# Portable mains-powered rebar bender, 22 mm class

**Who needs it and why**
- Concrete and repair crews who must bend reinforcing bar where it already stands or lies, often fixed at one end.
- Bench machines can't reach such bars, and hand levers can't bend the thick ones.

**What it must do**
- Bend bars of 8 to 22 mm, with strength up to 650 MPa, to a right angle that remains after springback.
- Finish a right angle in the thickest bar within 3 s.
- Take the bar from the side, never threaded over its end.
- Work in any attitude without leaking.
- Leave no bending force for the operator to hold back.
- Move under power only while a finger is on the control, and hold the bar when it is let go. Release by hand with less than 50 N.

**Limits**
- Mass: 20 kg at most, ready to work; one person carries it.
- Stowage: a box 750 x 280 x 150 mm inside, with the loose cord kept elsewhere.
- Supply: 220 V, 50 Hz, earthed CEE 7/7 socket, often on a small generator. Rated input 1,300 W at most.
- Safety: IEC 62841-1.
- Sites: outdoors, dusty, -5 to 40 °C, up to 500 bends a day.

**Business**
- 3,000 a year.
- Factory cost: 450 euros at most. Tooling must pay back at this volume.

**Maker**
- A medium-sized power-tool firm with machining, welding, painting, winding and assembly. Its regular suppliers cover castings, forgings, extrusions, sheet metal, plastics, rubber, springs, gears, heat treatment, plating and standard parts.

---

## What a 22 mm bar asks

The bar yields fully at 650 x 22³ / 6 = 1.15 kN m. I bend it round a post, with two tips pushing on either side. With each arm of the bar leaning 30°, the tips press about 36 mm from where the bar leaves the post. The thrust is 2 x 1.15 kN m / 0.036 m x cos 30° = 55 kN, or about 60 kN with friction. I rate the tool at 70 kN and let it peak at 80 kN.

## Oil instead of a screw

A screw of 5 mm lead at 35% efficiency needs 70,000 x 0.005 / (2π x 0.35) = 159 N m. A motor within the supply limit gives about 0.6 N m, so the screw needs some 250:1 of gearing, in several stages, and a nut that carries 70 kN. A ram needs neither. Trapped oil also holds the bar when the trigger is released.

A 70 mm bore gives 72 kN at 188 bar, which leaves 70 kN after springs and seals. A 60 mm bore would need 256 bar for the same; an 80 mm bore would take 31% more oil per stroke. The stroke is 60 mm.

## A hook that closes its own force

Post, bed, neck and flange are one steel piece, so the force runs from bar to cylinder without reaching the operator. The place above the bed is open, and a fixed bar goes straight in.

The critical section is 56 x 34.5 mm, where the bed meets the neck. Taking 80 kN on the ram's axis, 40.75 mm above its middle, gives 293 MPa of bending and 41 MPa of tension: 335 MPa. A welded plate frame would have its seam there, under 500 load cycles a day. I choose a 42CrMo4 forging at 45 HRC, with an 8 mm radius in the corner. That notch raises the peak about 1.5 times, to some 500 MPa, against a yield near 1,250 MPa; the fatigue life must still be worked out. Eleven M8 screws of class 12.9 join it to the cylinder and share 80 kN, on average 7.3 kN each. The keel leaves the lowest three places empty, so the bottom pair takes about 12 kN, against some 29 kN of preload.

The fork is forged from the same steel. Its tips start 27 mm from the post, so a 22 mm bar, about 25 mm across its ribs, still drops in and rests on two ledges. A ground slide under the fork runs 0.2 mm above the bed, stops the ram from turning and takes the tilt from a bar that lies below the axis.

For 8 and 10 mm bar a sleeve 7 mm thick, milled from the same steel, slips over the post from above; one M5 screw holds it in any attitude. It leaves 20 mm for the bar and comes off for anything thicker. The model shows it in place.

## A pump on the motor's shaft

An induction motor at 2,850 rpm needs 2.6 N m for 780 W and weighs around 10 kg, half the allowance. A series motor gives the same power at 12,000 rpm with 0.62 N m. I drive the pump from it directly, which saves a gearbox and its cost.

An eccentric with 1.5 mm throw pushes three 7 mm plungers through a needle roller. Each delivers over 1.7 mm of its 3 mm stroke: 3 x 38.5 x 1.7 = 196 mm³ a turn. At 188 bar that takes 0.59 N m before friction, so the motor is fully used. Flow is 2.4 l/min, and the ram moves at about 9.5 mm/s at full force after leakage. A spring-loaded relief ball limits pressure to 210 bar.

Cylinder and pump block are one forging, so no joint between them carries pump pressure.

## Oil in any attitude

The spring chamber ahead of the piston drains to the reservoir. Only the rod's volume has to be made up: 616 mm² x 60 mm = 37 cm³. A free air space would reach the inlets when the tool is tipped. A 65 cm³ rubber bag, vented outside, does the job instead and leaves room for about 14 cm³ of expansion in hot oil. A perforated partition and a tube round the shaft keep it off moving parts.

The reservoir is a finned aluminium case round the pump. A die-cast case would need a far dearer tool; at 3,000 a year the cost aim favours an extrusion, sawn and bored. It carries no pump pressure.

## Letting go

A bought quarter-inch tap would hang on outside fittings that can leak or be knocked off. A 10 mm rotary spool with a 69 mm lever joins cylinder and reservoir over 60° of turn. Two nested springs, about 490 N at home, push the ram back. They are wound to opposite hands so their coils can't interlock.

## Air, earth and hands

The fan draws air over commutator and coils and blows it out forward between the case's fins, so one stream cools motor and oil. Windings stand 2.5 mm from bare steel, where the standard asks 2. The earth lead runs from a terminal in the grip to the bearing plate, through a closed duct beside the fan.

The rear D-grip holds a two-pole trigger switch. A tube loop over the neck is the second handle. The tool rests on the bed's keel and a moulded foot; the loop's legs end 3 mm above the floor and catch it if it rolls.

## Making 3,000 a year

- **Forgings:** frame, fork and cylinder carry the force. Dies need draft and a parting line; fits, slide, bed, post, tips and seats are then machined, and the cylinder is turned, milled and drilled.
- **Turned and ground parts:** rod, plungers, valve seats and eccentric are hardened where they run or seal.
- **Mouldings:** motor housing, grip, cover, fan, baffle, foot and clamp are glass-filled nylon with walls of mostly 2 to 3 mm. The housing is moulded over a steel bearing cup and needs three slides.
- **Laminations:** both motor cores are stamped and interlocked.
- **Bought:** bearings, seals, screws, commutator, brush gear, switch, cut-out, cord guard and plug.

## Order of assembly

1. Fit the eccentric, plungers, valves, relief valve and partition to the cylinder.
2. Slide on the case with its bag; close it with the bearing plate and three tie screws.
3. Insert piston and springs. Hold the frame down in a hand press and screw it on.
4. Add release valve, loop handle, fork and post sleeve.
5. Screw the earth lead to the bearing plate. Push in the armature, turning it until its slot takes the drive pin. Feed the lead through the housing and slide that on with its stator, then fit the brushes.
6. Screw on the grip, wire it and close it. Fill, bleed and test.

## Check against the brief

- **Right angle, 8 to 22 mm:** to be tested, with the sleeve on for 8 and 10 mm. From the post and tip radii at full stroke, 12 mm bar reaches about 100° under load and 22 mm about 130°. On the bare post 8 mm would reach about 90° and spring back short; 10 mm, at about 95°, would be doubtful. The sleeve takes them to about 107° and 113°. An 8 mm bar has 45 mm of bend and two 40 mm arms at half the moment, and springs back 3.4 x 650 / (200,000 x 8) x (45 + 40) = 0.12 rad, or 7°. That leaves 100°. A 12 mm bar on the bare post springs back about 4°, to 96°.
- **3 s:** missed. A 22 mm bar needs about 5 mm of approach and 35 mm at force, some 4 s. Meeting 3 s takes nearly 780 W at the ram, which is all the motor has before pump losses. So far I keep the smaller motor for the generator's sake. At 1,300 W the ram would get 70 x 9.5 x 1,300 / 1,150 = 750 W, 4% short on a guessed friction, so a motor and pump of that size must be timed first. If they fail too, will the buyer accept 4 s?
- **Bar from the side:** met without a guard, with 27 mm for a bar 25 mm across; to be tested with one.
- **Any attitude:** provided for by the bag; to be tested.
- **No force on the operator:** met; it closes in the frame.
- **Hold-to-run:** missed. The trigger springs back and cuts the power, but the motor has no brake and runs on briefly. The switch must also brake it; the contacts and leads that turn the armature against its field are still to be worked out, and the ram's run-on is then to be tested.
- **Holding the bar:** trapped oil does it, but the spool's ground fit leaks a little; to be tested.
- **Release under 50 N:** about 0.5 N m at 51 mm, or 10 N; to be tested under pressure.
- **20 kg:** met, at 15.7 to 17.2 kg with oil, cord and sleeve. Guard, second switch and brake aren't in that, and must keep within the 2.8 kg left.
- **Box:** met, about 680 x 250 x 135 mm with cord guard and lever open. The bending guard must keep within the box too; it sits over the head, which is lower and narrower than the loop handle.
- **1,300 W rated:** met at 1,150 W, on 220 V through an earthed CEE 7/7 plug; starting on a small generator is to be tested. At the relief valve the motor runs above its rating, so the trigger must be released at the end of travel. If it isn't, the thermal cut-out on the field coil must stop the motor; its tripping and the oil's heating are to be tested.
- **IEC 62841-1:** missed so far, as the bending place has neither guard nor second switch; with them, to be tested.
- **Climate and 500 bends a day:** to be tested. In cold weather the tool needs 30 to 60 s of unloaded running.
- **450 euros:** not costed, nor is the payback of dies and moulds; both need suppliers' prices before release. Direct drive, the extruded case and standard bearings and seals serve it.

Other trade-offs remain. The post's 13 mm radius is tighter than concrete codes ask of load-carrying bends: four diameters means a 32 mm mandrel even for 8 mm bar. Above 16 mm Eurocode 2 asks seven, or 7 x 22 = 154 mm, and no such post passes between tips about 90 mm apart. The sleeve makes the post 40 mm across, enough for 8 and 10 mm bar. For thicker bar the rating plate must rule out load-carrying bends; can the buyer's crews work with that? The bending place is open, so hands must stay clear. A second switch in the loop handle must keep the operator's there, and a guard that opens for the bar and shuts over the tips must keep out a helper's. Still to be worked out are the switch's sealed seat and its cable to the grip, and how the guard lets the bar's arms swing. The bed needs daily wiping and greasing. Oil may be topped up only with the ram out.

The springs push the frame off with 490 N and are slack only after 50 mm, far beyond the reach of its 30 mm screws. It therefore comes off only in a press or on two M8 x 100 studs with nuts, which must go into the service kit; handbook and rating plate must say so. The fork is taken off first. The studs then replace, one at a time, the third screw down on either side of the top one, where they pass the neck 5 mm clear. They stand 72 mm ahead of the flange. With the other nine screws out, the nuts let the frame forward until the springs are slack.

## Brake, hands and tight bends

The model that follows has no brake, second switch or guard yet. These three, the buyer's word on the plate's limit, the costing, the frame's fatigue life and the timing at 1,300 W hold up its release.

design.py (build123d, millimetres) builds the pieces and their assembly, and ends with product, the parts list, where each made piece names the folder of its shop programs. Its other words: bodies: what moves as one, the first standing still; joins: how the copies of a body hold; joints: a tree, each at 0 in the pose drawn; after: joints that move first; holds_by: the pair that keeps a setting, or hand, or load; stops: copies that meet at the end of a range; followers: pushed along until they touch; springs: their two ends; cables: drawn only; order: each copy with the way it comes from, and how far; show: about six seconds of the product at work; along: threaded on before the wire is fixed; in_place: wound, tied or threaded where it sits; yearly: how many are made in a year; spec: the ratings, loads, sizes and flows of such a product; drives: what moves each axis; tools: tool points with their payload; harnesses: wires and cables with their ends, holds and runs, cut to length; fills: oil, gas, sand, potting or vacuum in a vessel, not drawn; tolerances: datums, sizes and fits that matter, by piece. Part 1 of 4:

FILE: design.py
"""Portable electro-hydraulic rebar bender for bar to 22 mm: 70 kN, 60 mm stroke, 1150 W."""
from functools import cache
from math import atan2, cos, degrees, dist, hypot, radians, sin, sqrt, tan

from build123d import *


# Stations along the tool's axis, from the nose
AXIS_Z, SIDES = 63, (-1, 1)
X_FORK, X_NECK, X_HANDLE, X_FLANGE = 161, 165, 168, 208
X_CYLINDER, X_PUMP, X_MOTOR, X_CAP, X_GRIP = 224, 319, 402, 520, 550

# Hook frame
BED_W, BED_TOP, BED_END, KEEL_STEP, NOSE_R = 56, -23.5, 157, -58, 46
POST_L, POST_W, POST_TOP = 42.5, 32, 13
POST_ROOT_R, BED_EDGE, BILGE_R, FORGE_DRAFT = 5, 3, 5, 3
GULLET_R = 8  # between bed and neck, where the frame is stressed most
POST_PLAN = [(-12, -POST_W / 2 - 2), (POST_L, -12, 13), (POST_L, 12, 13), (-12, POST_W / 2 + 2)]
POST_SLEEVE_T, POST_SLEEVE_PLAY, POST_SLEEVE_X, POST_SLEEVE_ROOF = 7, 0.15, 14, 4  # the post's nose takes the force before the screw does
POST_SLEEVE_FOOT, POST_SCREW_X, POST_THREAD = BED_TOP + POST_ROOT_R + 0.3, 28, 11
KEEL_BOTTOM, KEEL_CORNER, KEEL_KNEE, KEEL_END, NECK_BAND = -54, 2, 180, -42, 9
X_KEEL_SEAT = X_NECK + 6  # the bracket's seat begins behind the gullet
NECK_D, NECK_ROOT_D, NECK_BLEND, FLANGE_D = 59, 72, 25, 105
FLANK_POCKETS = ([(13, -38, 2.2), (42.5, -38, 3), (42.5, -49.5, 3), (32, -48.5, 14)], [(57.5, -39, 3), (121.5, -39, 5.5), (121.5, -50.5, 5.5), (57.5, -50.5, 3)])
FLANK_POCKET, POCKET_DRAFT, POCKET_EDGE, FLANGE_ROOT_R, FLANGE_EDGE = 15, 10, 2, 0.5, 0.5
BOLT_R, BOLT_PITCH, BOLT_THREAD = 45, 360 / 14, 14
BOLT_ANGLES = [k * BOLT_PITCH for k in range(-5, 6)]  # the keel stands before the lowest three places

# Fork, from its rear face
FORK_W, FORK_H, FORK_WEB, FORK_EDGE, FORK_DRAFT, SHOULDER_R, REBATE_R = 132, 33, 17, 2, 4, 50, 40
THROAT_X, THROAT_W, THROAT_R, JAW_ANGLE, FLANK_ANGLE = -38, 66, 38, 14, 2
TIP_X, TIP_Y, TIP_R, LEDGE_X, LEDGE_TOP, LEDGE_ROOT_R, FORK_BOTTOM = -93.5, 56, 16, -107, -18.5, 4, -28.5
PUSH_X, PUSH_Y, PUSH_R, PUSH_SWEEP, PUSH_FLOOR = TIP_X + 2, 54.5, 10, 60, LEDGE_TOP + 0.2  # the tips' upright milled faces
SLIDE_PLAY, SLIDE_STOCK, SLIDE_ENDS, SLIDE_RAMP, SLIDE_RAMP_L = 0.2, 1.2, (-34, -5), 30, 11
SLIDE_Z = BED_TOP + SLIDE_PLAY
HUB_W, HUB_ROOT_W, HUB_TOP, FORK_SCREW_X, ARM_STEP = 26, 38, 27, -15, (-65, -52)
FLANK_END, CRANK_X, LEDGE_PARTING = -SHOULDER_R - 3, -79, -24
SOCKET_D, SOCKET_L, SOCKET_CORNER, SPOT_FACE_D, SPOT_FACE, ROD_THREAD = 20, 25, 1, 29, 2, 14

# Loop handle
TUBE_D, TUBE_WALL, HANDLE_W, HANDLE_TOP, HANDLE_BOTTOM, HANDLE_R = 18, 1.5, 158, 62.5, -60, 30
BRACKET_LEG, BRACKET_T, BRACKET_X = 25, 5, X_HANDLE - 1
BRACKET_SCREWS, BRACKET_THREAD = [(BRACKET_X + 13, y) for y in (-12, 12)], 12
BRACKET_NOTCH, BRACKET_NOTCH_L, BRACKET_RIM, BRACKET_TAPER_Y = BED_W + 2, X_KEEL_SEAT + KEEL_CORNER - BRACKET_X, 6, 56
BRACKET_CORNER = 3
TUBE_PLUG_H = 2

# Cylinder and ram
CYLINDER_D, COLLAR_L = 98, 20
BORE_D, ROD_D, STROKE = 70, 28, 60  # bore H8, rod f7
SPIGOT_D, SPIGOT_L, FLANGE_SEAL_D, FLANGE_SEAL_W, FLANGE_SEAL_T = 72, 2.5, 73, 3, 1.5
COUNTERBORE_L, BORE_LEAD = 3.3, 6  # the free piston seal clears the counterbore, then meets a lead-in of 20 degrees, ISO 7425-1
PISTON_L, PISTON_CROWN, PISTON_RECESS, SPRING_HUB_D, RECESS_CORNER, RUN_OUT_L = 16.5, 14, 7, 38, 1, 3.8
BORE_L = SPIGOT_L + STROKE + PISTON_L
ROD_SEAT_D, ROD_SEAT_L, CENTRE_D = SOCKET_D + 0.05, 10, 3
PISTON_GROOVE_D, PISTON_GROOVE_X, PISTON_GROOVE_W, GLIDE_T = BORE_D - 7.5, 8.8, 3.2, 1.6  # ISO 7425-1
GUIDE_GROOVE_D, GUIDE_GROOVE_X, GUIDE_GROOVE_W = BORE_D - 3.1, BORE_LEAD - SPIGOT_L, 4  # ISO 10766
SPRING_POCKET_D, X_ROD_SEAL, X_BUSH, X_SPRING, X_BUSH_END = 59.5, X_NECK + 6.5, X_NECK + 14, X_NECK + 17, X_NECK + 29
ROD_FIT, LAP_FIT = 0.02, 0.005  # off the radius of rod and spigots, f7, and of cam and spool
ROD_CHROME = 0.02  # the rod is drawn as ground, smaller by its plating
GLAND_D, GLAND_L, U_CUP_L, WIPER_L, BUSH_D = 36, 6.3, 5.7, 4, 32  # gland to ISO 5597
BUSH_BORE = ROD_D + 0.05  # E7; pressing closes it by 0.04, which leaves 0.05 of play on the plated rod
X_PISTON = X_CYLINDER + BORE_L - PISTON_L
DRAIN_D, DRAIN_X, DRAIN_Y, DRAIN_Z, DRAIN_SLOT_L, DRAIN_SLOT_DEPTH = 6, 3, 19, -37.5, 8.5, 12
DRAIN_PORT_D, DRAIN_PORT_W, DRAIN_PORT_R, DRAIN_ANGLE = 25, 1.5, 31, degrees(atan2(DRAIN_Y, DRAIN_Z))  # a crescent in the counterbore

# Radial piston pump; angles count from the top toward +y
PUMP_D, BASE_L, ARM_L, ARM_SPAN, CAM_ROOM_D = 76, 8, 18, 54, 27
ARM_ANGLES = (110, 230, 350)
X_BASE, X_ARM, X_PLUNGER = X_PUMP + BASE_L, X_PUMP + BASE_L + ARM_L, X_PUMP + 15
THROW, CAM_D, ROLLER_D, ROLLER_W = 1.5, 14, 22, 13
PLUNGER_D, PLUNGER_PLAY, PLUNGER_L, PLUNGER_FLOOR, PLUNGER_CUP_D = 7, 0.015, 12, 1.5, 5.6
SLIT_R, SLIT_W, SLIT_PAST = 21.8, 2, 2.5  # a plunger uncovers 1.3 of the slit, three quarters round its bore, and delivers for 1.7
PORT_D, PORT_R, PORT_THREAD_R, PORT_LEAD, GALLERY_R, GALLERY_D, GALLERY_THREAD = 11, 34, 27.5, 1, 28, 3.3, 5.2
SEAT_R, SEAT_D, SEAT_BORE, SEAT_T, DISC_D, DISC_T, DISC_NIPPLE_D, VALVE_LIFT = 25, 8.8, 3, 1.5, 5, 1, 2.8, 0.7
DISC_R = SEAT_R + SEAT_T
HEAD_L, HEAD_SKIRT_D, HEAD_SKIRT_L, HEAD_SLOT, HEAD_GROOVE, HEAD_CUP_D, HEAD_CUP_L, HEAD_KEY, HEAD_KEY_DEPTH = 11, 7.6, 2.5, 2, 8.7, 5.2, 5.5, 4, 2.5
HEAD_FIT = 0.005  # off the radius of the land behind the O-ring; in the bored port, H7, the gap stays under 0.05
PLUNGER_TIPS = [ROLLER_D / 2 + THROW * cos(radians(a - ARM_ANGLES[0])) for a in ARM_ANGLES]
TIE_R, TIE_THREAD, TIE_ANGLES = 31, 11, [a - 18 for a in ARM_ANGLES]
RELIEF_R, RELIEF_ANGLE, RELIEF_BALL, RELIEF_SEAT_D, RELIEF_SEAT, RELIEF_SCREW = 23, 170, 6, 2.3, 2, 20
RELIEF_FLATS, RELIEF_L, RELIEF_NOSE, RELIEF_THREAD, RELIEF_PORT, RELIEF_VENT, RELIEF_VENT_D, RELIEF_LIFT = 13, 28, 12, 11, 13, 4, 3, 1
RELIEF_INLET_D, RELIEF_GUIDE_D, RELIEF_GUIDE = 3, RELIEF_BALL + 0.1, 6.5
RELIEF_CENTRE = RELIEF_SEAT + sqrt(RELIEF_BALL ** 2 - RELIEF_SEAT_D ** 2) / 2
RELIEF_SPRING = RELIEF_CENTRE + sqrt(RELIEF_BALL ** 2 - 4 ** 2) / 2
MAGNET_R, MAGNET_ANGLES, MAGNET_SEAT_D, MAGNET_SEAT = 29, (276, 304), 12.5, 2
X_PUMP_BEARING, X_ROLLER, X_DRIVE_PIN = X_BASE - 9, X_BASE + 1, X_MOTOR - 22
CLIP_ROOM_D, X_CLIP_ROOM, JOURNAL_D, CAM_L, THRUST_D = 21, X_PUMP_BEARING - 3, 10, ROLLER_W + 0.4, 21
WEIGHT_D, WEIGHT_L, WEIGHT_THROW = 22, 8.6, -2  # 51 g mm against cam, roller and plungers
COUPLING_D, COUPLING_BORE, COUPLING_DEPTH, DRIVE_PIN_D = 15, 10, 12, 4
SEAT_FIT = 0.005  # on the diameter of the armature's bearing seats
RING_FIT = 0.009  # off the radius of the pump bearing's seat, N6, as its load turns with the shaft; its journal is js5 and its play C3
HOT_FIT = 0.012  # likewise in aluminium, P7, for a bearing with C3 play: the seat opens as the oil warms it
PIN_FIT = 0.02  # off the reamed hole of a pressed pin

# Finned pump case
GASKET_BORE, GASKET_D, GASKET_T, GASKET_SQUEEZE = PUMP_D + 0.2, 96, 0.5, 0.05
X_CASE = X_PUMP + GASKET_T - GASKET_SQUEEZE
CASE_ROOT_D, LOBE_SQUARE, LOBE_W, LOBE_TIP, LOBE_CHAMFER, FIN_T = 84, 74, 12, 58, 1.5, 3
PAD_TOP, PAD_Y, PAD_W = 47, 19, 15
SIDE_FINS, TOP_FIN = ((0, 48.5), (10.3, 48), (20.6, 46.5)), (4.5, 48.5)  # place and tip
X_FILLER, FILLER_D, FILLER_H, X_BREATHER, BREATHER_FLATS, BREATHER_H, VENT_MOUTH_D = 337, 14, 5, 386.5, 11, 4, 1.5
LOBE_THREAD, BREATHER_HOLE, BREATHER_L, BREATHER_THREAD, VENT_D, KEY, KEY_DEPTH, FILLER_L = 16, 6.2, 26, 14, 2.5, 5, 3.5, 10
LOBES = [(y * LOBE_SQUARE / 2, z * LOBE_SQUARE / 2) for y in SIDES for z in SIDES]
LUG_W, NIPPLE_Z, BARB_D, BARB_L, AIRWAY_D, NIPPLE_THREAD_Z, NIPPLE_SINK_Z = 11, 14, 24, 6, 4, 19, 33.5
LUG_SEAT_Z, LUG_SEAT_L = 29.5, LUG_W + 1  # the lug's round top nests in the case's wall, square under the screw
X_BLADDER, BLADDER_L, BLADDER_W, BLADDER_WALL, BLADDER_SWEEP, BLADDER_NOTCH = X_BREATHER - LUG_W / 2, 28, 28, 1.2, 168, 7
POUCH_L, POUCH_START, POUCH_EDGE = 9, 42, 7  # so rounded, the core is less than half larger in girth than the neck that is drawn over it
BLADDER_R, NIPPLE_ANGLE = hypot(PAD_Y, NIPPLE_Z), degrees(atan2(PAD_Y, NIPPLE_Z))
SHAFT_GUARD_D, SHAFT_GUARD_BORE, SHAFT_GUARD_L, SHAFT_GUARD_FLANGE, SHAFT_SEAL_D = 18, 16, 42, 1, 22
PARTITION_D, PARTITION_T, PARTITION_LEG_D, PARTITION_THREAD, PARTITION_ANGLES = PUMP_D - 0.6, 1.5, 11.6, 6, [a + 18 for a in ARM_ANGLES]
X_PARTITION, PARTITION_SCREW_R, PARTITION_FLAT = X_ROLLER + CAM_L + WEIGHT_L + 1, 30.5, 37
OIL_HOLE_D, OIL_HOLE_RINGS, OIL_HOLE_ANGLES = 3, (19, 26.5, 34), [a + k * 16 for a in (50, 290) for k in (-1, 0, 1)]
DOWEL_D, DOWEL_L, DOWEL_SEAT, DOWEL_PLAY, DOWEL_AT = 4, 14, 8, 0.2, (-31, 31)  # under a lobe of the case
GASKET_HOLE_D, GASKET_HOLE_AT = DOWEL_D + 2 * DOWEL_PLAY, (-DOWEL_AT[1], DOWEL_AT[0])
PLATE_T, PLATE_SPIGOT, EARTH_R, EARTH_ANGLE, EARTH_THREAD = 4, 8, 30, 255, 7

# Release valve on the far side
PAD_FACE, BLOCK_L, BLOCK_T, BLOCK_H = 45, 34, 26, 52
X_VALVE, VALVE_Y = X_PUMP - 1 - BLOCK_L / 2, PAD_FACE + BLOCK_T / 2
SPOOL_D, OIL_PORT_D, PRESSURE_Z, TANK_Z, SPOOL_RINGS = 10, 3.8, -4, 7.5, (-13.5, 17)
TANK_D, TANK_STEP, TANK_POCKET_D, TANK_POCKET, TANK_SEAL_D = 5, 7, 11, 3.5, 14  # the return passes behind the end of the bore
BLOCK_SCREWS = [(x, z) for x in (-11, 11) for z in (-15.5, 15.5)]
BLOCK_EDGE, BLOCK_THREAD, BLOCK_SINK_D, BLOCK_SINK, PORT_SEAL_D, PORT_SEAL_T, TANK_Y = 0.4, 7, 9, 6.5, 8, 1.15, 33
SLOT_W, SLOT_FLOOR, SQUARE, SQUARE_D, SQUARE_ROOT_R, SQUARE_SINK_D = 4, 1, 6, 7.5, 0.5, 8.8
SPOOL_COLLAR_D, COLLAR_TOP, LEVER_BALL_D, LEVER_GRIP_D, LEVER_GRIP_L, LEVER_RING = 13.5, 36, 16, 12.5, 35, (16.5, 18.2)
LEVER_Z, LEVER_HUB_H, LEVER_L, LEVER_ANGLE, LEVER_TURN = 46.5, 12, 69, 147, 60  # the lever opens outward, away from the cylinder
STOP_PIN_D, STOP_PIN_L, STOP_PIN_TIP, STOP_PIN_Z, STOP_ANGLE, STOP_SINK = 3, 16, 10.5, BLOCK_H / 2 - 1, 225, 4
SPOOL_COLLAR, LEVER_SEAT, SLOT_ANGLE = BLOCK_H / 2 - STOP_SINK, LEVER_Z - LEVER_HUB_H / 2, 270 - LEVER_ANGLE + LEVER_TURN
HUB_WASHER_T = 2
DETENT_Z, DETENT_L, DETENT_NOSE, DETENT_BALL, DIMPLE_D, DIMPLE = -20, 16, SPOOL_D / 2 + 0.2, 4.5, 3.2, 1.2
DETENT_CENTRE = (sqrt(SPOOL_D ** 2 - DIMPLE_D ** 2) + sqrt(DETENT_BALL ** 2 - DIMPLE_D ** 2)) / 2

# Motor housing and foot
WALL, MOULD_DRAFT, ROOT_R = 2.5, 0.5, 0.6
CORNER_R = WALL / 2  # where two walls meet
MOTOR_FLANGE_L, MOTOR_FLANGE_W, MOTOR_CORNER, CROWN_W, CROWN_R = 26, 97, 43, 46, 80
BARREL_D, BARREL_W, BARREL_DRAFT, PANEL_W, PANEL_RISE, CHEEK_H = 92.5, 93.5, 1.1, 46, 2, 38
BRUSH_BOSS_W, X_BOSS, RAMP_L, TONGUE_L, TONGUE_H = 106, X_CAP - 11, 10, 8, 29
LABEL_L, LABEL_W, LABEL_T, LABEL_CORNER, X_LABEL = 52, 30, 0.3, 1, 472
FOOT_L, FOOT_TOP_L, FOOT_W, X_FOOT = 13, 16, 81, X_MOTOR + 16.5
FOOT_SCREW_Y, FOOT_SEAT, FOOT_WALL, FOOT_BOSS_L = 18, -59, 2, 10

# Series motor
STATOR_D, YOKE_D, HORN_D, HORN_GAP, STATOR_BORE, POLE_W, ARMATURE_D = 81, 66, 51, 24, 46, 24, 45
CORE_L, CORE_BORE, COIL_END, SLOTS, STATOR_SCREW_Y = 50, 12, 14.5, 12, 35.5
X_SEAL, X_FRONT_BEARING, X_FAN, X_BAFFLE, X_CORE, X_COMMUTATOR, X_BRUSH, X_REAR_BEARING = (X_MOTOR + x for x in (-9, -2, 12, 26, 43, 109, 120, 132.5))
FAN_D, FAN_L, COMMUTATOR_D, BRUSH_L, HOLDER_D, HOLDER_Y, HOLDER_L = 75, 12, 28, 17, 15, 16, 31
FRONT_SEAT_D, REAR_SEAT_D = 12 - SEAT_FIT, 8 + SEAT_FIT  # shaft seats 6001, h5, whose load turns with the shaft, and 608, k5
SHAFT_D, FAN_SEAT_D, CORE_SEAT_D, COMMUTATOR_SEAT_D, DRIVE_SLOT_W, DRIVE_SLOT_L, DRIVE_LEAD = 17, 15, 12.05, 10.04, DRIVE_PIN_D + 0.06, 7, 1.5
LINER_T, WEDGE_T, SLOT_ROOT, SLOT_TOP, SLOT_MOUTH = 0.2, 0.8, 12, 20.8, 2
CREEPAGE, INSULATOR_BORE, INSULATOR_D, INSULATOR_L = 2.5, SHAFT_D + 0.1, 20.4, X_COMMUTATOR - X_CORE - CORE_L  # IEC 62841 asks 2 from a winding to steel
CAP_SCREWS, CAP_BOSS_L = [(y, z) for y in (-13, 13) for z in (-37.5, 37.5)], 14
CHAMBER_D, BRUSH_TUBE_D, BRUSH_BORE, POST_D, POST_LEAN, RIB_T = 35.4, HOLDER_D + 2 * WALL, HOLDER_D + 0.1, 10, 21, 3.4
CUP_D, CUP_L, CUP_BORE, CUP_RELIEF_D, CUP_ROOM, WAVE_T = 26, 9.8, 22.01, 17.5, 8.6, 0.8  # housing seat 608, H7
AIR_HOLE_D, AIR_HOLE_R, AIR_HOLE_ANGLES, BRUSH_TAB_Y, EARTH_WAY = 8, 28.5, (0, 128, 180, 308), 32, (-39.5, 15)
WINDOW_W, WINDOW_RADII, SHUT_OFF = 20, (16, 23), 3  # most of the cooling air enters by two windows over the commutator
STATOR_SEAT_L, BAFFLE_D, BAFFLE_PLAY, BLADES, BLADE_L, BLADE_T = 8, 82, 0.6, 19, 14, 1.2
BAFFLE_T, BAFFLE_EYE, BAFFLE_GAP, BAFFLE_NOTCH, DUCT_AT, DUCT_D, DUCT_BORE = 2, 52, 0.2, 5, (-40.3, 14.5), 6.4, 3.8
BAFFLE_FLAT = BARREL_W / 2 - WALL - 1
CUT_OUT_D, CUT_OUT_H, X_CUT_OUT, CUT_OUT_SEAT = 10, 6.5, X_CORE + CORE_L + 6, YOKE_D / 2 - LINER_T
BARS, COMMUTATOR_L, COMMUTATOR_BORE, RISER_D, RISER_L, BAR_ROOT_D, MICA_T, MICA_UNDERCUT = 2 * SLOTS, 19, 10, 31, 3, 21, 0.5, 0.7
BRUSH_W, BRUSH_T, BRUSH_PLAY, GUIDE_T, CAP_THREAD = 9, 6.5, 0.1, 0.5, 4

# D-grip, from the rear face of its cap: x, y and corner radius
GRIP_T, GRIP_EDGE, BAR_T, BAR_RAMP = 30, 4.6, 36, (32, 38.5)
GRIP_OUTLINE = [(-8, 51), (90, 51, 7), (90, 37, 7), (82.5, 29, 6), (90, -22, 300), (89, -63.5, 9), (62, -89, 12), (-8, -48), (-8, -18), (25, -34, 8),
                (34, -50, 25), (57, -64.5, 12), (67, -51, 7.5), (61, -40, 6), (64.5, -27, 14), (56, -14, 7), (58, 1, 14), (43, 11, 5.2), (51, 16, 1),
                (47, 39, 1.5), (-8, 39)]
BAR_SCREWS, HANDLE_SCREWS = [(23, 45), (83.5, 44.5)], [(79.5, -41.5), (62.5, -75.5), (20.5, -56.5)]
GRIP_SCREWS = BAR_SCREWS + HANDLE_SCREWS
GRIP_WELL_D, GRIP_WELL_Z, CAP_WELL_D = 7.3, 4, 8.6
GRIP_BOSS_D, GRIP_SPIGOT, LIP_T, LIP_H, LIP_PLAY, GRIP_RIB_T, GRIP_RIB_Z = 7.2, 1.5, 1.1, 1.2, 0.1, 1.6, -2.5
GRIP_RIBS = [((40, 38), (40, 52)), ((62, 39), (62, 52)), ((78, 20), (88, 20)), ((79.5, -41.5), (92, -41.5)), ((37, -65), (30, -75)),
             ((15, -35), (18, -28))]  # from and to; they leave the wires a way
SPINES = [(45, BAR_SCREWS[0], 62, BAR_T / 2 - WALL), (-45, HANDLE_SCREWS[2], 38.5, GRIP_T / 2 - WALL)]  # y at the cap, first screw, end, roof
SPINE_T, SPINE_PLAY, SPINE_ROOT_L, SPINE_DROP, SPINE_BLEND, SPINE_CORE_D, ARM_BLEND = 3.6, 0.2, 16, 6, 4, 3.5, 3
GRIP_SEATS = [(*at, next((roof - SPINE_DROP for _, screw, _, roof in SPINES if screw == at), 0)) for at in GRIP_SCREWS]
LIP_ZONES = ([(5, 36), (15, 36), (15, 55), (5, 55)], [(31, 46), (74, 46), (74, 55), (31, 55)],
             [(79, 25), (79, -7), (45, -7), (9, -20), (4, -31), (32, -57), (24, -71), (49, -86), (58, -69), (72, -53), (95, -53), (95, 25)])
CORD_EXIT, CORD_ANGLE, CORD_D = (81, -71.1), -46.6, 7
SLEEVE_R, SLEEVE_DROOP, SLEEVE_COLLAR, SLEEVE_D = 110, 31, 6.5, (15, 12.5)
SWITCH_AT, SWITCH_SIZE, SWITCH_PLAY = (68, 17), (20, 40, 18), 0.2
TRIGGER_AT, TRIGGER_SIZE, TRIGGER_TRAVEL = (45, 26.5), (18, 18, 14), 5
CLAMP_IN, CLAMP_PITCH, CLAMP_T, CLAMP_Z, CLAMP_SQUEEZE, CAPACITOR_AT = 9.5, 14, 3, 2.5, CORD_D / 5, (76, -24)
TERMINAL_AT, TERMINAL_ANGLE, TERMINAL_SIZE, TERMINAL_PITCH = (46, -70), -30, (12, 7, 9), 6
STRAND_PITCH = 7.4
PIN_D, PIN_PITCH, PLUG_D, PLUG_L, PLUG_FLATS, PLUG_KEY, EARTH_SPAN, EARTH_HOLE_X = 4.8, 19, 36.5, 18, 32, 4, 32, -10  # CEE 7/7
PLUG_BACK, PLUG_CORD_Z, GUARD_X, GUARD_L, GUARD_D = -33, -25.5, 28, 21, 14.5

X, Y, Z = Vector(1, 0, 0), Vector(0, 1, 0), Vector(0, 0, 1)
PITCH = {4: 0.7, 5: 0.8, 6: 1, 8: 1.25, 10: 1}
CLEARANCE = {4: 4.5, 5: 5.5, 6: 6.6, 8: 9}
BEARING_608, BEARING_6000, BEARING_6001 = (8, 22, 7), (10, 26, 8), (12, 28, 8)
PILOT = {2.9: 2.4, 3.5: 2.9, 3.9: 3.25}  # moulded holes for tapping screws, at the mouth


def outline(points, plane=Plane.XY):
    """A closed sketch through (u, v) or (u, v, corner radius)."""
    with BuildSketch(plane) as sketch:
        Polygon(*[p[:2] for p in points], align=None)
        for p in points:
            if len(p) > 2:
                fillet(min(sketch.vertices(), key=lambda v: dist((v.X, v.Y), p[:2])), p[2])
    return sketch.sketch


def turn(profile, mode=Mode.ADD):
    """Revolves (radius, z) about Z."""
    revolve(outline(profile, Plane.XZ), Axis.Z, mode=mode)


def turn_x(profile, mode=Mode.ADD):
    """Revolves (x, radius) about X."""
    revolve(outline(profile), Axis.X, mode=mode)


def round_feature(profile, at, way, mode):
    """Revolves (radius, height) about the way, at one place or at each of a list of places."""
    with BuildPart(mode=Mode.PRIVATE) as feature:
        turn(profile)
    add([Plane(place, z_dir=way) * feature.part for place in (at if isinstance(at, list) else [at])], mode=mode)


def boss(at, way, d, length, draft=0.0, mode=Mode.ADD):
    """A round boss, or with Mode.SUBTRACT a flat-bottomed pocket; it narrows along way by the draft."""
    round_feature([(0, 0), (d / 2, 0), (d / 2 - length * tan(radians(draft)), length), (0, length)], at, way, mode)


def pocket(at, way, d, depth, draft=0.0):
    boss(at, way, d, depth, draft, Mode.SUBTRACT)


def pillar(at, way, d, length):
    """A moulded boss with 1 degree of draft and a rounded root."""
    foot, tip = d / 2 + ROOT_R + 0.1, d / 2 - length * tan(radians(1))
    round_feature([(0, -1), (foot, -1), (foot, 0), (d / 2, 0, ROOT_R), (tip, length), (0, length)], at, way, Mode.ADD)


def drill(at, way, d, depth, angle=140):
    """A drilled hole with its point."""
    round_feature([(0, 0), (d / 2, 0), (d / 2, depth), (0, depth + d / 2 / tan(radians(angle / 2)))], at, way, Mode.SUBTRACT)


def tap(at, way, d, depth):
    """A blind thread, plain at its major diameter, over a core hole three pitches deeper."""
    drill(at, way, d - PITCH[d], depth + 3 * PITCH[d])
    pocket(at, way, d, depth)


def block(xs, ys, zs, mode=Mode.ADD):
    add(Solid.make_box(*(abs(b - a) for a, b in (xs, ys, zs)), Plane((min(xs), min(ys), min(zs)))), mode=mode)


def undercut(r, shoulder, side):
    """The corners (radius, z), in rising z, of a grinding undercut on the seat at that side of a shoulder."""
    return [(r - 0.6, shoulder, 0.5), (r - 0.6, shoulder + side * 1.2), (r, shoulder + side * 3)][::side]


def polar(r, angle):
    """y and z at an angle from the top toward +y."""
    return r * sin(radians(angle)), r * cos(radians(angle))


def level(part, axis, at):
    """The edges that lie wholly in the plane square to axis."""
    return [e for e in part.edges() if all(abs((e @ t).dot(axis) - at) < 1e-4 for t in (0, 0.3, 1))]


def upright(part):
    """The faces that stand along Z, but for their draft."""
    return [f for f in part.faces() if abs(f.normal_at().Z) < 0.1]


def bordering(part, faces):
    """The edges where these faces meet the others."""
    edges = [e for face in faces for e in face.edges()]
    return [e for e in part.edges() if sum(e.is_same(other) for other in edges) == 1]


# ---------------------------------------------------------------- head

def bar_room():
    """The room over the bed, between post and neck."""
    with BuildPart() as room:
        extrude(outline([(-10, BED_TOP), (X_NECK, BED_TOP, GULLET_R), (X_NECK, NECK_D), (-10, NECK_D)], Plane.XZ), BED_W, both=True)
        extrude(outline(POST_PLAN), NECK_D, both=True, mode=Mode.SUBTRACT)
        fillet([e for e in level(room, Z, BED_TOP) if 0 < e.center().X < POST_L + 1], POST_ROOT_R)
    return room.part


@cache
def frame_body():
    """Post, bed and neck of the forging, which is parted at y = 0."""
    half, front = BED_W / 2, X_NECK - GULLET_R - 1
    with BuildPart() as side_view:
        extrude(outline([(-2, POST_TOP + 5), (-2, -AXIS_Z, NOSE_R), (KEEL_KNEE, -AXIS_Z, 12), (X_FLANGE - NECK_BAND - 4, KEEL_END, 7),
                         (X_FLANGE + 5, KEEL_END), (X_FLANGE + 5, 0), (BED_END, 0), (2 * POST_L, POST_TOP + 5)], Plane.XZ), half + 1, taper=FORGE_DRAFT)
        mirror(about=Plane.XZ)
    with BuildPart() as frame:
        with BuildSketch(Plane.XY.offset(POST_TOP)):
            with Locations((half, 0)):
                Circle(half)
                Rectangle(X_FLANGE - half, BED_W, align=(Align.MIN, Align.CENTER))
        extrude(amount=-POST_TOP - AXIS_Z - 1)
        add(side_view.part, mode=Mode.INTERSECT)
        fillet([e for e in bordering(frame, upright(frame)) if e.center().Z < BED_TOP and e.center().X < X_FLANGE - 0.1], BILGE_R)
        turn_x([(front, 0), (front, NECK_D / 2 - 1.6), (X_FLANGE - NECK_BAND - 4, NECK_ROOT_D / 2, 40), (X_FLANGE, NECK_ROOT_D / 2), (X_FLANGE, 0)])
        fillet([e for y in (-half, half) for e in level(frame, Y, y) if BED_TOP < e.bounding_box().min.Z and e.bounding_box().max.Z < -2], NECK_BLEND)
        room = bar_room()
        add(room, mode=Mode.SUBTRACT)
        inner = [f for f in frame.faces() if room.distance_to(f.center()) < 1e-4]
        fillet([e for e in bordering(frame, inner) if e not in level(frame, Z, POST_TOP)], BED_EDGE)
        fillet(level(frame, Z, POST_TOP), 2)
        for shape in FLANK_POCKETS:
            with BuildPart(mode=Mode.PRIVATE) as sunk:
                extrude(outline(shape, Plane.XZ.offset(half - FLANK_POCKET)), FLANK_POCKET + 1, dir=-Y, taper=-POCKET_DRAFT)
                fillet(level(sunk, Y, FLANK_POCKET - half), POCKET_EDGE)
            add([sunk.part, sunk.part.mirror(Plane.XZ)], mode=Mode.SUBTRACT)
            fillet(frame.edges(Select.NEW), POCKET_EDGE)
    return frame.part


def frame_turned():
    """The forging with its flange, spigot and gland."""
    fit, spigot_end, well = SPIGOT_D / 2 - ROD_FIT, X_CYLINDER + SPIGOT_L, SPRING_POCKET_D / 2
    with BuildPart() as frame:
        add(frame_body())
        turn_x([(X_FLANGE, 0), (X_FLANGE, FLANGE_D / 2), (X_CYLINDER - FLANGE_EDGE, FLANGE_D / 2), (X_CYLINDER, FLANGE_D / 2 - FLANGE_EDGE),
                (X_CYLINDER, fit), (spigot_end - 0.5, fit), (spigot_end, fit - 0.5), (spigot_end, 0)])
        fillet([e for e in level(frame, X, X_FLANGE) if e.length < 3 * FLANGE_D], FLANGE_ROOT_R)
        # Seats of wiper, rod seal and bush, and the pocket of the return springs
        land, gland, bush = ROD_D / 2 + 0.25, GLAND_D / 2, BUSH_D / 2 - PIN_FIT
        turn_x([(X_NECK - 1, 0), (X_NECK - 1, gland), (X_NECK + WIPER_L, gland), (X_NECK + WIPER_L, land), (X_ROD_SEAL, land), (X_ROD_SEAL, gland),
                (X_ROD_SEAL + GLAND_L, gland), (X_ROD_SEAL + GLAND_L, land), (X_BUSH, land), (X_BUSH, bush), (X_BUSH_END - 1, bush),
                (X_BUSH_END, bush + 0.4), (X_BUSH_END, well), (spigot_end - 1, well), (spigot_end, well + 0.6), (spigot_end, 0)], Mode.SUBTRACT)
    return frame.part


def make_hook_frame():
    """Drop forging with turned flange and gland. Origin on the axis at the nose."""
    hub, well, seal, floor = SPRING_HUB_D / 2, SPRING_POCKET_D / 2, FLANGE_SEAL_D / 2, X_CYLINDER - FLANGE_SEAL_T
    with BuildPart() as frame:
        add(frame_turned())
        chamfer(max(level(frame, X, X_FLANGE), key=lambda e: e.length), FLANGE_EDGE)
        extrude(outline([(BED_END, -AXIS_Z), (BED_END, KEEL_STEP, KEEL_CORNER), (X_KEEL_SEAT, KEEL_STEP), (X_KEEL_SEAT, KEEL_BOTTOM, KEEL_CORNER),
                         (X_FLANGE, KEEL_BOTTOM), (X_FLANGE, -AXIS_Z)], Plane.XZ), BED_W, both=True, mode=Mode.SUBTRACT)
        # The springs' seat round the bush's boss, and the groove of the flange's O-ring
        turn_x([(X_BUSH_END, hub), (X_SPRING, hub, RECESS_CORNER), (X_SPRING, well, RECESS_CORNER), (X_BUSH_END, well)], Mode.SUBTRACT)
        turn_x([(X_CYLINDER, seal), (floor, seal, FLANGE_ROOT_R), (floor, seal + FLANGE_SEAL_W, FLANGE_ROOT_R), (X_CYLINDER, seal + FLANGE_SEAL_W)],
               Mode.SUBTRACT)
        pocket([(X_FLANGE, *polar(BOLT_R, angle)) for angle in BOLT_ANGLES], X, CLEARANCE[8], X_CYLINDER - X_FLANGE)
        tap([(x, y, KEEL_BOTTOM) for x, y in BRACKET_SCREWS], Z, 6, BRACKET_THREAD)
        tap((POST_SCREW_X, 0, POST_TOP), -Z, 5, POST_THREAD)
    return frame.part


def make_post_sleeve():
    """Widens the post for 8 and 10 mm bar, and comes off for thicker. Origin as the frame's"""
    crest = POST_TOP + POST_SLEEVE_ROOF
    with BuildPart() as sleeve:
        for more, top, mode in ((POST_SLEEVE_T, crest, Mode.ADD), (POST_SLEEVE_PLAY, POST_TOP, Mode.SUBTRACT)):
            with BuildSketch(Plane.XY.offset(POST_SLEEVE_FOOT)):
                add(outline(POST_PLAN))
                offset(amount=more)
            extrude(amount=top - POST_SLEEVE_FOOT, mode=mode)
        block((-POST_L, POST_SLEEVE_X), (-POST_L, POST_L), (POST_SLEEVE_FOOT - 1, crest + 1), Mode.SUBTRACT)
        chamfer(level(sleeve, Z, crest), 1)
        pocket((POST_SCREW_X, 0, POST_TOP), Z, CLEARANCE[5], POST_SLEEVE_ROOF)
    return sleeve.part


def ledge_room():
    """The room over one ledge, round the tip that pushes the bar. Origin at the tip's centre."""
    with BuildPart() as room:
        turn([(TIP_R, LEDGE_TOP, LEDGE_ROOT_R), (3 * TIP_R, LEDGE_TOP), (3 * TIP_R, FORK_H), (TIP_R - 3.6, FORK_H)])
        block((-FORK_W, 0), (-FORK_W, FORK_W), (FORK_BOTTOM, FORK_H), Mode.INTERSECT)
    return room.part


def fork_flanks(flare):
    """The fork's outline with the upper die's draft. That of the lower die flares toward the tips, so the parting falls to the ledges."""
    nose, slant, lean = LEDGE_X - flare, radians(JAW_ANGLE), radians(FLANK_ANGLE)
    jaw = [(x, THROAT_W / 2 + (THROAT_X - x) * tan(slant) - flare / cos(slant)) for x in (CRANK_X, nose)]
    flank = [(x, FORK_W / 2 + (TIP_X - x) * tan(lean) + more / cos(lean)) for x, more in ((nose, flare), (CRANK_X, flare), (FLANK_END, 0), (0, 0))]
    half = [(THROAT_X, THROAT_W / 2, THROAT_R - flare), jaw[0], (*jaw[1], 7), (*flank[0], 8), flank[1], (*flank[2], 20) if flare else flank[2],
            (*flank[3], SHOULDER_R)]
    corners = half + [(p[0], -p[1], *p[2:]) for p in reversed(half)]
    with BuildPart() as flanks:
        extrude(outline([p[:2] for p in corners]), 1 - FORK_BOTTOM, both=True)
        draft(upright(flanks), Plane.XY, FORK_DRAFT)
        if not flare:
            add([Pos(TIP_X + TIP_R, y) * ledge_room() for y in (-TIP_Y, TIP_Y)], mode=Mode.SUBTRACT)
        for x, y, r in (p for p in corners if len(p) > 2):
            fillet(flanks.edges().sort_by_distance((x, y, LEDGE_PARTING))[0], r)
    return flanks.part


def fork_forging():
    """The fork as forged. Its parting lies at z = 0 round the hub and falls along the arms to the ledges."""
    top, crest, root, sole = FORK_H / 2, HUB_W / 2, HUB_ROOT_W / 2, SLIDE_Z - SLIDE_STOCK
    with BuildPart() as above:
        extrude(outline([(-FORK_W, top), (-root, top, 5), (-crest, HUB_TOP, 4), (crest, HUB_TOP, 4), (root, top, 5), (FORK_W, top), (0, FORK_W)],
                        Plane.YZ), FORK_W, both=True)
    with BuildPart() as below:  # the lower rib, with stock for its slide
        extrude(outline([(-FORK_W, -top), (-root - 3, -top, 5), (-crest - 3, sole, 4), (crest + 3, sole, 4), (root + 3, -top, 5),
                         (FORK_W, -top), (0, -FORK_W)], Plane.YZ), FORK_W, both=True)
        extrude(outline([(-FORK_W, FORK_BOTTOM), (ARM_STEP[0], FORK_BOTTOM, 10), (ARM_STEP[1], -top, 6), (THROAT_X, -top), (-FORK_W, 0)], Plane.XZ),
                FORK_W, both=True, mode=Mode.SUBTRACT)
    with BuildPart() as rebate:
        turn([(0, FORK_WEB / 2), (REBATE_R, FORK_WEB / 2, 4), (REBATE_R + 5, top + 2), (0, top + 2)])
    with BuildPart() as fork:
        add(fork_flanks(0))
        add(fork_flanks(-2 * LEDGE_PARTING * tan(radians(FORK_DRAFT))).mirror(Plane.XY), mode=Mode.INTERSECT)
        add([above.part, below.part], mode=Mode.SUBTRACT)
        for y in (-FORK_W / 2, FORK_W / 2):
            add([Pos(-1, y) * rebate.part, Pos(-1, y) * rebate.part.mirror(Plane.XY)], mode=Mode.SUBTRACT)
        fillet([e for z in (-top, top) for e in level(fork, Z, z) if e.geom_type == GeomType.CIRCLE and e.radius > REBATE_R], 3)
        tips = [f for f in upright(fork) if f.geom_type == GeomType.CONE]
        fillet([e for f in tips for e in f.edges() if e.length > FORK_WEB + 10], 3.5)
        rims = [e for e in bordering(fork, upright(fork)) if e.center().X > CRANK_X - 1 or not LEDGE_PARTING < e.center().Z < top - 1]
        fillet(rims, FORK_EDGE)
    return fork.part


def push_line(gap=0):
    """The plan of the far tip's pushing face, from the flank round into the jaw, or the line at a gap before it."""
    with BuildLine() as line:
        face = Line((PUSH_X - gap, FORK_W / 2 + PUSH_R), (PUSH_X - gap, PUSH_Y))
        corner = JernArc(face @ 1, face % 1, PUSH_R + gap, PUSH_SWEEP)
        Line(corner @ 1, corner @ 1 + (corner % 1) * TIP_R)
    return line.wire()


def make_fork():
    """Drop forging, bored for the rod. Origin on the axis at its rear face."""
    floor, (front, rear), reach = -SOCKET_L - SPOT_FACE, SLIDE_ENDS, PUSH_X - PUSH_R
    run, rise = polar(SLIDE_RAMP_L, 90 - SLIDE_RAMP)
    with BuildPart() as push_face:
        sweep(outline([(PUSH_X, PUSH_FLOOR, LEDGE_ROOT_R), (PUSH_X, FORK_H), (reach, FORK_H), (reach, PUSH_FLOOR)],
                      Plane.XZ.offset(-FORK_W / 2 - PUSH_R)), push_line())
    with BuildPart() as fork:
        add(fork_forging())
        add([push_face.part, push_face.part.mirror(Plane.XZ)], mode=Mode.SUBTRACT)
        # The ground slide runs greased on the bed: it takes the tilt from a bar that lies under the axis, and keeps the ram from turning
        extrude(outline([(front - run, SLIDE_Z + rise), (front, SLIDE_Z), (rear, SLIDE_Z), (rear + run, SLIDE_Z + rise), (rear + run, FORK_BOTTOM),
                         (front - run, FORK_BOTTOM)], Plane.XZ), BED_W / 2, both=True, mode=Mode.SUBTRACT)
        pocket((0, 0, 0), -X, SPOT_FACE_D, SPOT_FACE)  # spot face for the rod's shoulder
        turn_x([(0, 0), (0, SOCKET_D / 2), (floor, SOCKET_D / 2, SOCKET_CORNER), (floor, 0)], Mode.SUBTRACT)
        pocket((-SPOT_FACE, 0, 0), -X, SOCKET_D + 1, 0.5, 45)
        pocket((FORK_SCREW_X, 0, HUB_TOP), -Z, CLEARANCE[5], HUB_TOP)
    return fork.part


def make_loop_handle():
    """Bent tube; its legs keep the tool from rolling over. Origin on the tool's axis."""
    half, low = HANDLE_W / 2, HANDLE_BOTTOM + TUBE_PLUG_H
    with BuildPart() as handle:
        with BuildLine(Plane.YZ):
            FilletPolyline((-half, low), (-half, HANDLE_TOP), (half, HANDLE_TOP), (half, low), radius=HANDLE_R)
        with BuildSketch(Plane((0, -half, low))):
            Circle(TUBE_D / 2)
            Circle(TUBE_D / 2 - TUBE_WALL, mode=Mode.SUBTRACT)
        sweep()
    return handle.part


def make_handle_bracket():
    """Angle 25 x 25 x 5 between the handle's legs, notched for the frame. Origin at the middle of its heel."""
    with BuildPart() as bracket:
        extrude(outline([(0, 0), (BRACKET_LEG, 0), (BRACKET_LEG, BRACKET_T), (BRACKET_T, BRACKET_T), (BRACKET_T, BRACKET_LEG), (0, BRACKET_LEG)],
                        Plane.XZ), (HANDLE_W - TUBE_D) / 2, both=True)
        block((0, BRACKET_T), (-BRACKET_NOTCH / 2, BRACKET_NOTCH / 2), (BRACKET_T, BRACKET_LEG), Mode.SUBTRACT)
        with BuildSketch():
            RectangleRounded(2 * BRACKET_NOTCH_L, BRACKET_NOTCH, BRACKET_CORNER)
        extrude(amount=BRACKET_T, mode=Mode.SUBTRACT)
        for side in SIDES:
            extrude(outline([(BRACKET_LEG, side * BED_W / 2), (BRACKET_RIM, side * BRACKET_TAPER_Y, 6), (BRACKET_RIM, side * HANDLE_W),
                             (BRACKET_LEG, side * HANDLE_W)]), BRACKET_T, dir=Z, mode=Mode.SUBTRACT)
        for x, y in BRACKET_SCREWS:
            pocket((x - BRACKET_X, y, 0), Z, CLEARANCE[6], BRACKET_T)
    return bracket.part


def make_tube_plug():
    rib, stem = TUBE_D / 2 - TUBE_WALL + 0.08, TUBE_D / 2 - TUBE_WALL - 1
    ribs = [corner for z in (5, 8, 11) for corner in ((stem, z), (rib, z), (rib, z + 1), (stem, z + 1.5))]
    with BuildPart() as plug:
        turn([(0, 0), (TUBE_D / 2, 0, 1.5), (TUBE_D / 2, TUBE_PLUG_H), (stem, TUBE_PLUG_H), *ribs, (stem - 1.5, 12.5), (stem - 1.5, TUBE_PLUG_H),
              (0, TUBE_PLUG_H)])
    return plug.part


# ---------------------------------------------------------------- cylinder and ram

def cylinder_body():
    """The cylinder as turned: the ram's bore ends in a run-out for the hone."""
    rear, base, end, seat, room = (x - X_CYLINDER for x in (X_PUMP, X_BASE, X_ARM, X_PUMP_BEARING, X_CLIP_ROOM))
    fit, bore, mouth = PUMP_D / 2 - 0.03, BORE_D / 2, SPIGOT_D / 2
    with BuildPart() as body:
        turn_x([(0, mouth + 0.4), (0, FLANGE_D / 2 - 0.5), (0.5, FLANGE_D / 2), (COLLAR_L, FLANGE_D / 2), (COLLAR_L + 2, CYLINDER_D / 2),
                (rear - 0.5, CYLINDER_D / 2), (rear, CYLINDER_D / 2 - 0.5), (rear, fit), (end - 1, fit), (end, fit - 1), (end, CAM_ROOM_D / 2),
                (base, CAM_ROOM_D / 2), (base - 0.5, 13 - RING_FIT), (seat, 13 - RING_FIT),  # housing seat 6000
                (seat, CLIP_ROOM_D / 2), (room, CLIP_ROOM_D / 2), (room, 0), (BORE_L, 0), (BORE_L, bore + 0.5, 1),
                (BORE_L - RUN_OUT_L + 2, bore + 0.5), (BORE_L - RUN_OUT_L, bore), (BORE_LEAD, bore), (COUNTERBORE_L, mouth), (0.4, mouth)])
    return body.part


def make_cylinder():
    """Ram bore in front, pump block behind. Origin on the axis at its front face."""
    rear, base, end, plane, valve = (x - X_CYLINDER for x in (X_PUMP, X_BASE, X_ARM, X_PLUNGER, X_VALVE))
    with BuildPart() as cylinder:
        add(cylinder_body())
        tap([(0, *polar(BOLT_R, angle)) for angle in BOLT_ANGLES], X, 8, BOLT_THREAD)
        # Three arms, each with plunger bore, port, inlet slit and gallery
        for angle in ARM_ANGLES:
            gap = [(0, 0), *(polar(60, angle + a) for a in (ARM_SPAN / 2, 60, 120 - ARM_SPAN / 2))]
            extrude(outline(gap, Plane.YZ.offset(base)), ARM_L, dir=X, mode=Mode.SUBTRACT)
            out = Vector(0, *polar(1, angle))
            pocket((plane, 0, 0), out, PLUNGER_D, PUMP_D / 2)
            for r, d in ((SEAT_R, 10 - PITCH[10]), (PORT_THREAD_R, 10), (PORT_R, PORT_D)):
                pocket(X * plane + out * r, out, d, PUMP_D / 2 - r)
            pocket(X * plane + out * (PUMP_D / 2 - PORT_LEAD), out, PORT_D, PORT_LEAD, -30)
            with Locations(Rot(-angle, 0, 0) * Pos(plane - SLIT_PAST, 0, SLIT_R)):
                Box(ARM_L, 28, SLIT_W, align=(Align.MIN, Align.CENTER, Align.CENTER), mode=Mode.SUBTRACT)
            pocket(X * end + out * GALLERY_R, -X, GALLERY_D, end - BORE_L + 1)
            pocket(X * end + out * GALLERY_R, -X, 4, GALLERY_THREAD)
        tap([(end, *polar(TIE_R, angle)) for angle in TIE_ANGLES], -X, 5, TIE_THREAD)
        tap([(end, *polar(PARTITION_SCREW_R, angle)) for angle in PARTITION_ANGLES], -X, 4, PARTITION_THREAD)
        drill((rear, *DOWEL_AT), -X, DOWEL_D - 0.2, DOWEL_SEAT + 1)
        pocket((rear, *DOWEL_AT), -X, DOWEL_D - PIN_FIT, DOWEL_SEAT)
        pocket([(base, *polar(MAGNET_R, angle)) for angle in MAGNET_ANGLES], -X, MAGNET_SEAT_D, MAGNET_SEAT)
        # Relief valve's port, and the drain of the spring chamber, which opens ahead of the bore's lead-in
        tap((base, *polar(RELIEF_R, RELIEF_ANGLE)), -X, 10, RELIEF_PORT)
        pocket((base, *polar(RELIEF_R, RELIEF_ANGLE)), -X, GALLERY_D, base - BORE_L)
        with BuildSketch(Plane.YZ.offset(base)):
            with Locations((DRAIN_Y, DRAIN_Z + DRAIN_SLOT_L / 2)):
                SlotCenterToCenter(DRAIN_SLOT_L, DRAIN_D, rotation=90)
        extrude(amount=-DRAIN_SLOT_DEPTH, mode=Mode.SUBTRACT)
        drill((base - DRAIN_SLOT_DEPTH, DRAIN_Y, DRAIN_Z), -X, DRAIN_D, base - DRAIN_SLOT_DEPTH - DRAIN_X)
        pocket((DRAIN_X, *polar(DRAIN_PORT_R, DRAIN_ANGLE)), -X, DRAIN_PORT_D, DRAIN_PORT_W)
        # Pad of the valve block with its pressure and tank drillings
        block((valve - BLOCK_L / 2 - 1, rear), (PAD_FACE, CYLINDER_D), (-BLOCK_H / 2, BLOCK_H / 2), Mode.SUBTRACT)
        tap([(valve + x, PAD_FACE, z) for x, z in BLOCK_SCREWS], -Y, 5, BLOCK_THREAD)
        pocket((valve, PAD_FACE, PRESSURE_Z), -Y, OIL_PORT_D, PAD_FACE)
        drill((valve + TANK_STEP, PAD_FACE, TANK_Z), -Y, OIL_PORT_D, PAD_FACE - TANK_Y + 1)
        drill((base, TANK_Y, TANK_Z), -X, TANK_D, base - valve - TANK_STEP)
    return cylinder.part

def make_piston():
    """Origin at its front face. The return springs sit in the ring between hub and skirt"""
    land, socket = BORE_D / 2 - 0.1, SOCKET_D / 2
    with BuildPart() as piston:
        turn([(0, ROD_SEAT_L + 1), (socket, ROD_SEAT_L + 1, 0.5), (socket, 0.6), (socket + 0.6, 0), (land - 0.4, 0), (land, 0.4), (land, PISTON_CROWN),
              (land - 3, PISTON_L - 1), (15, PISTON_L - 1), (14, PISTON_L), (0, PISTON_L)])
        for d, start, width in ((GUIDE_GROOVE_D, GUIDE_GROOVE_X, GUIDE_GROOVE_W), (PISTON_GROOVE_D, PISTON_GROOVE_X, PISTON_GROOVE_W)):
            turn([(d / 2, start), (land, start), (land, start + width), (d / 2, start + width)], Mode.SUBTRACT)
        turn([(SPRING_HUB_D / 2, 0), (SPRING_POCKET_D / 2, 0), (SPRING_POCKET_D / 2, PISTON_RECESS, RECESS_CORNER),
              (SPRING_HUB_D / 2, PISTON_RECESS, RECESS_CORNER)], Mode.SUBTRACT)
    return piston.part


ROD_SHOULDER = X_FORK - SPOT_FACE - X_PISTON
ROD_TIP, ROD_SCREW = ROD_SHOULDER - SOCKET_L + 1, X_FORK + FORK_SCREW_X - X_PISTON


def make_piston_rod():
    """Origin at the shoulder on which the piston pushes; its seat is pressed into the piston, H7/u6"""
    pin, rod, seat = SOCKET_D / 2 - ROD_FIT, ROD_D / 2 - ROD_FIT - ROD_CHROME, ROD_SEAT_D / 2
    with BuildPart() as ram:
        turn([(0, ROD_TIP), (pin - 1, ROD_TIP), (pin, ROD_TIP + 1), *undercut(pin, ROD_SHOULDER, -1), (rod - 0.5, ROD_SHOULDER), (rod, ROD_SHOULDER + 1.5),
              (rod, -0.3), (rod - 0.3, 0), *undercut(seat, 0, 1), (seat, ROD_SEAT_L - 1), (seat - 0.4, ROD_SEAT_L), (0, ROD_SEAT_L)])
        tap((-SOCKET_D / 2, 0, ROD_SCREW), X, 5, ROD_THREAD)
        for z, inward in ((ROD_TIP, 1), (ROD_SEAT_L, -1)):  # centres for grinding
            turn([(0, z), (CENTRE_D / 2, z), (0, z + inward * CENTRE_D / 2 * tan(radians(60)))], Mode.SUBTRACT)
    return ram.part


# ---------------------------------------------------------------- pump and reservoir

def case_section():
    """The outline of the extrusion: four screw lobes, fins and pads."""
    with BuildSketch() as section:
        Circle(CASE_ROOT_D / 2)
        for angle in (45, 135):
            RectangleRounded(2 * LOBE_TIP, LOBE_W, 3, rotation=angle)
        for z, tip in SIDE_FINS:
            with Locations(*{(0, z), (0, -z)}):
                SlotOverall(2 * tip, FIN_T)
        with Locations((TOP_FIN[0], 0), (-TOP_FIN[0], 0)):
            SlotOverall(2 * TOP_FIN[1], FIN_T, rotation=90)
        with Locations((PAD_Y, 0), (-PAD_Y, 0)):
            RectangleRounded(PAD_W, 2 * PAD_TOP, 0.8)
        fillet([v for v in section.vertices() if abs(Vector(v).length - CASE_ROOT_D / 2) < 1e-4], 0.8)
    return section.sketch


def make_pump_case():
    """Finned extrusion, bored. Origin on the axis at its front face."""
    length = X_MOTOR - X_CASE
    with BuildPart() as case:
        with BuildSketch(Plane.YZ):
            add(case_section())
            Circle(PUMP_D / 2, mode=Mode.SUBTRACT)
        extrude(amount=length)
        turn_x([(0, LOBE_TIP - LOBE_CHAMFER), (0, LOBE_TIP + LOBE_CHAMFER), (2 * LOBE_CHAMFER, LOBE_TIP + LOBE_CHAMFER)], Mode.SUBTRACT)
        for x, way in ((0, X), (length, -X)):
            pocket((x, 0, 0), way, PUMP_D + 1, 1.5, 20)
        tap([(length, y, z) for y, z in LOBES], -X, 5, LOBE_THREAD)
        drill((0, *DOWEL_AT), X, DOWEL_D + DOWEL_PLAY, DOWEL_SEAT)
        pocket((X_BREATHER - X_CASE - LUG_SEAT_L / 2, PAD_Y, LUG_SEAT_Z), X, LUG_W, LUG_SEAT_L)
        pocket((X_BREATHER - X_CASE, PAD_Y, PAD_TOP), -Z, BREATHER_HOLE, PAD_TOP / 2)
        pocket((X_FILLER - X_CASE, PAD_Y, PAD_TOP), -Z, 10, PAD_TOP / 2)
    return case.part


def make_case_gasket():
    """Between cylinder and case"""
    with BuildPart() as gasket:
        add(make_ring(GASKET_BORE, GASKET_D, GASKET_T))
        pocket(GASKET_HOLE_AT, Z, GASKET_HOLE_D, GASKET_T)
    return gasket.part
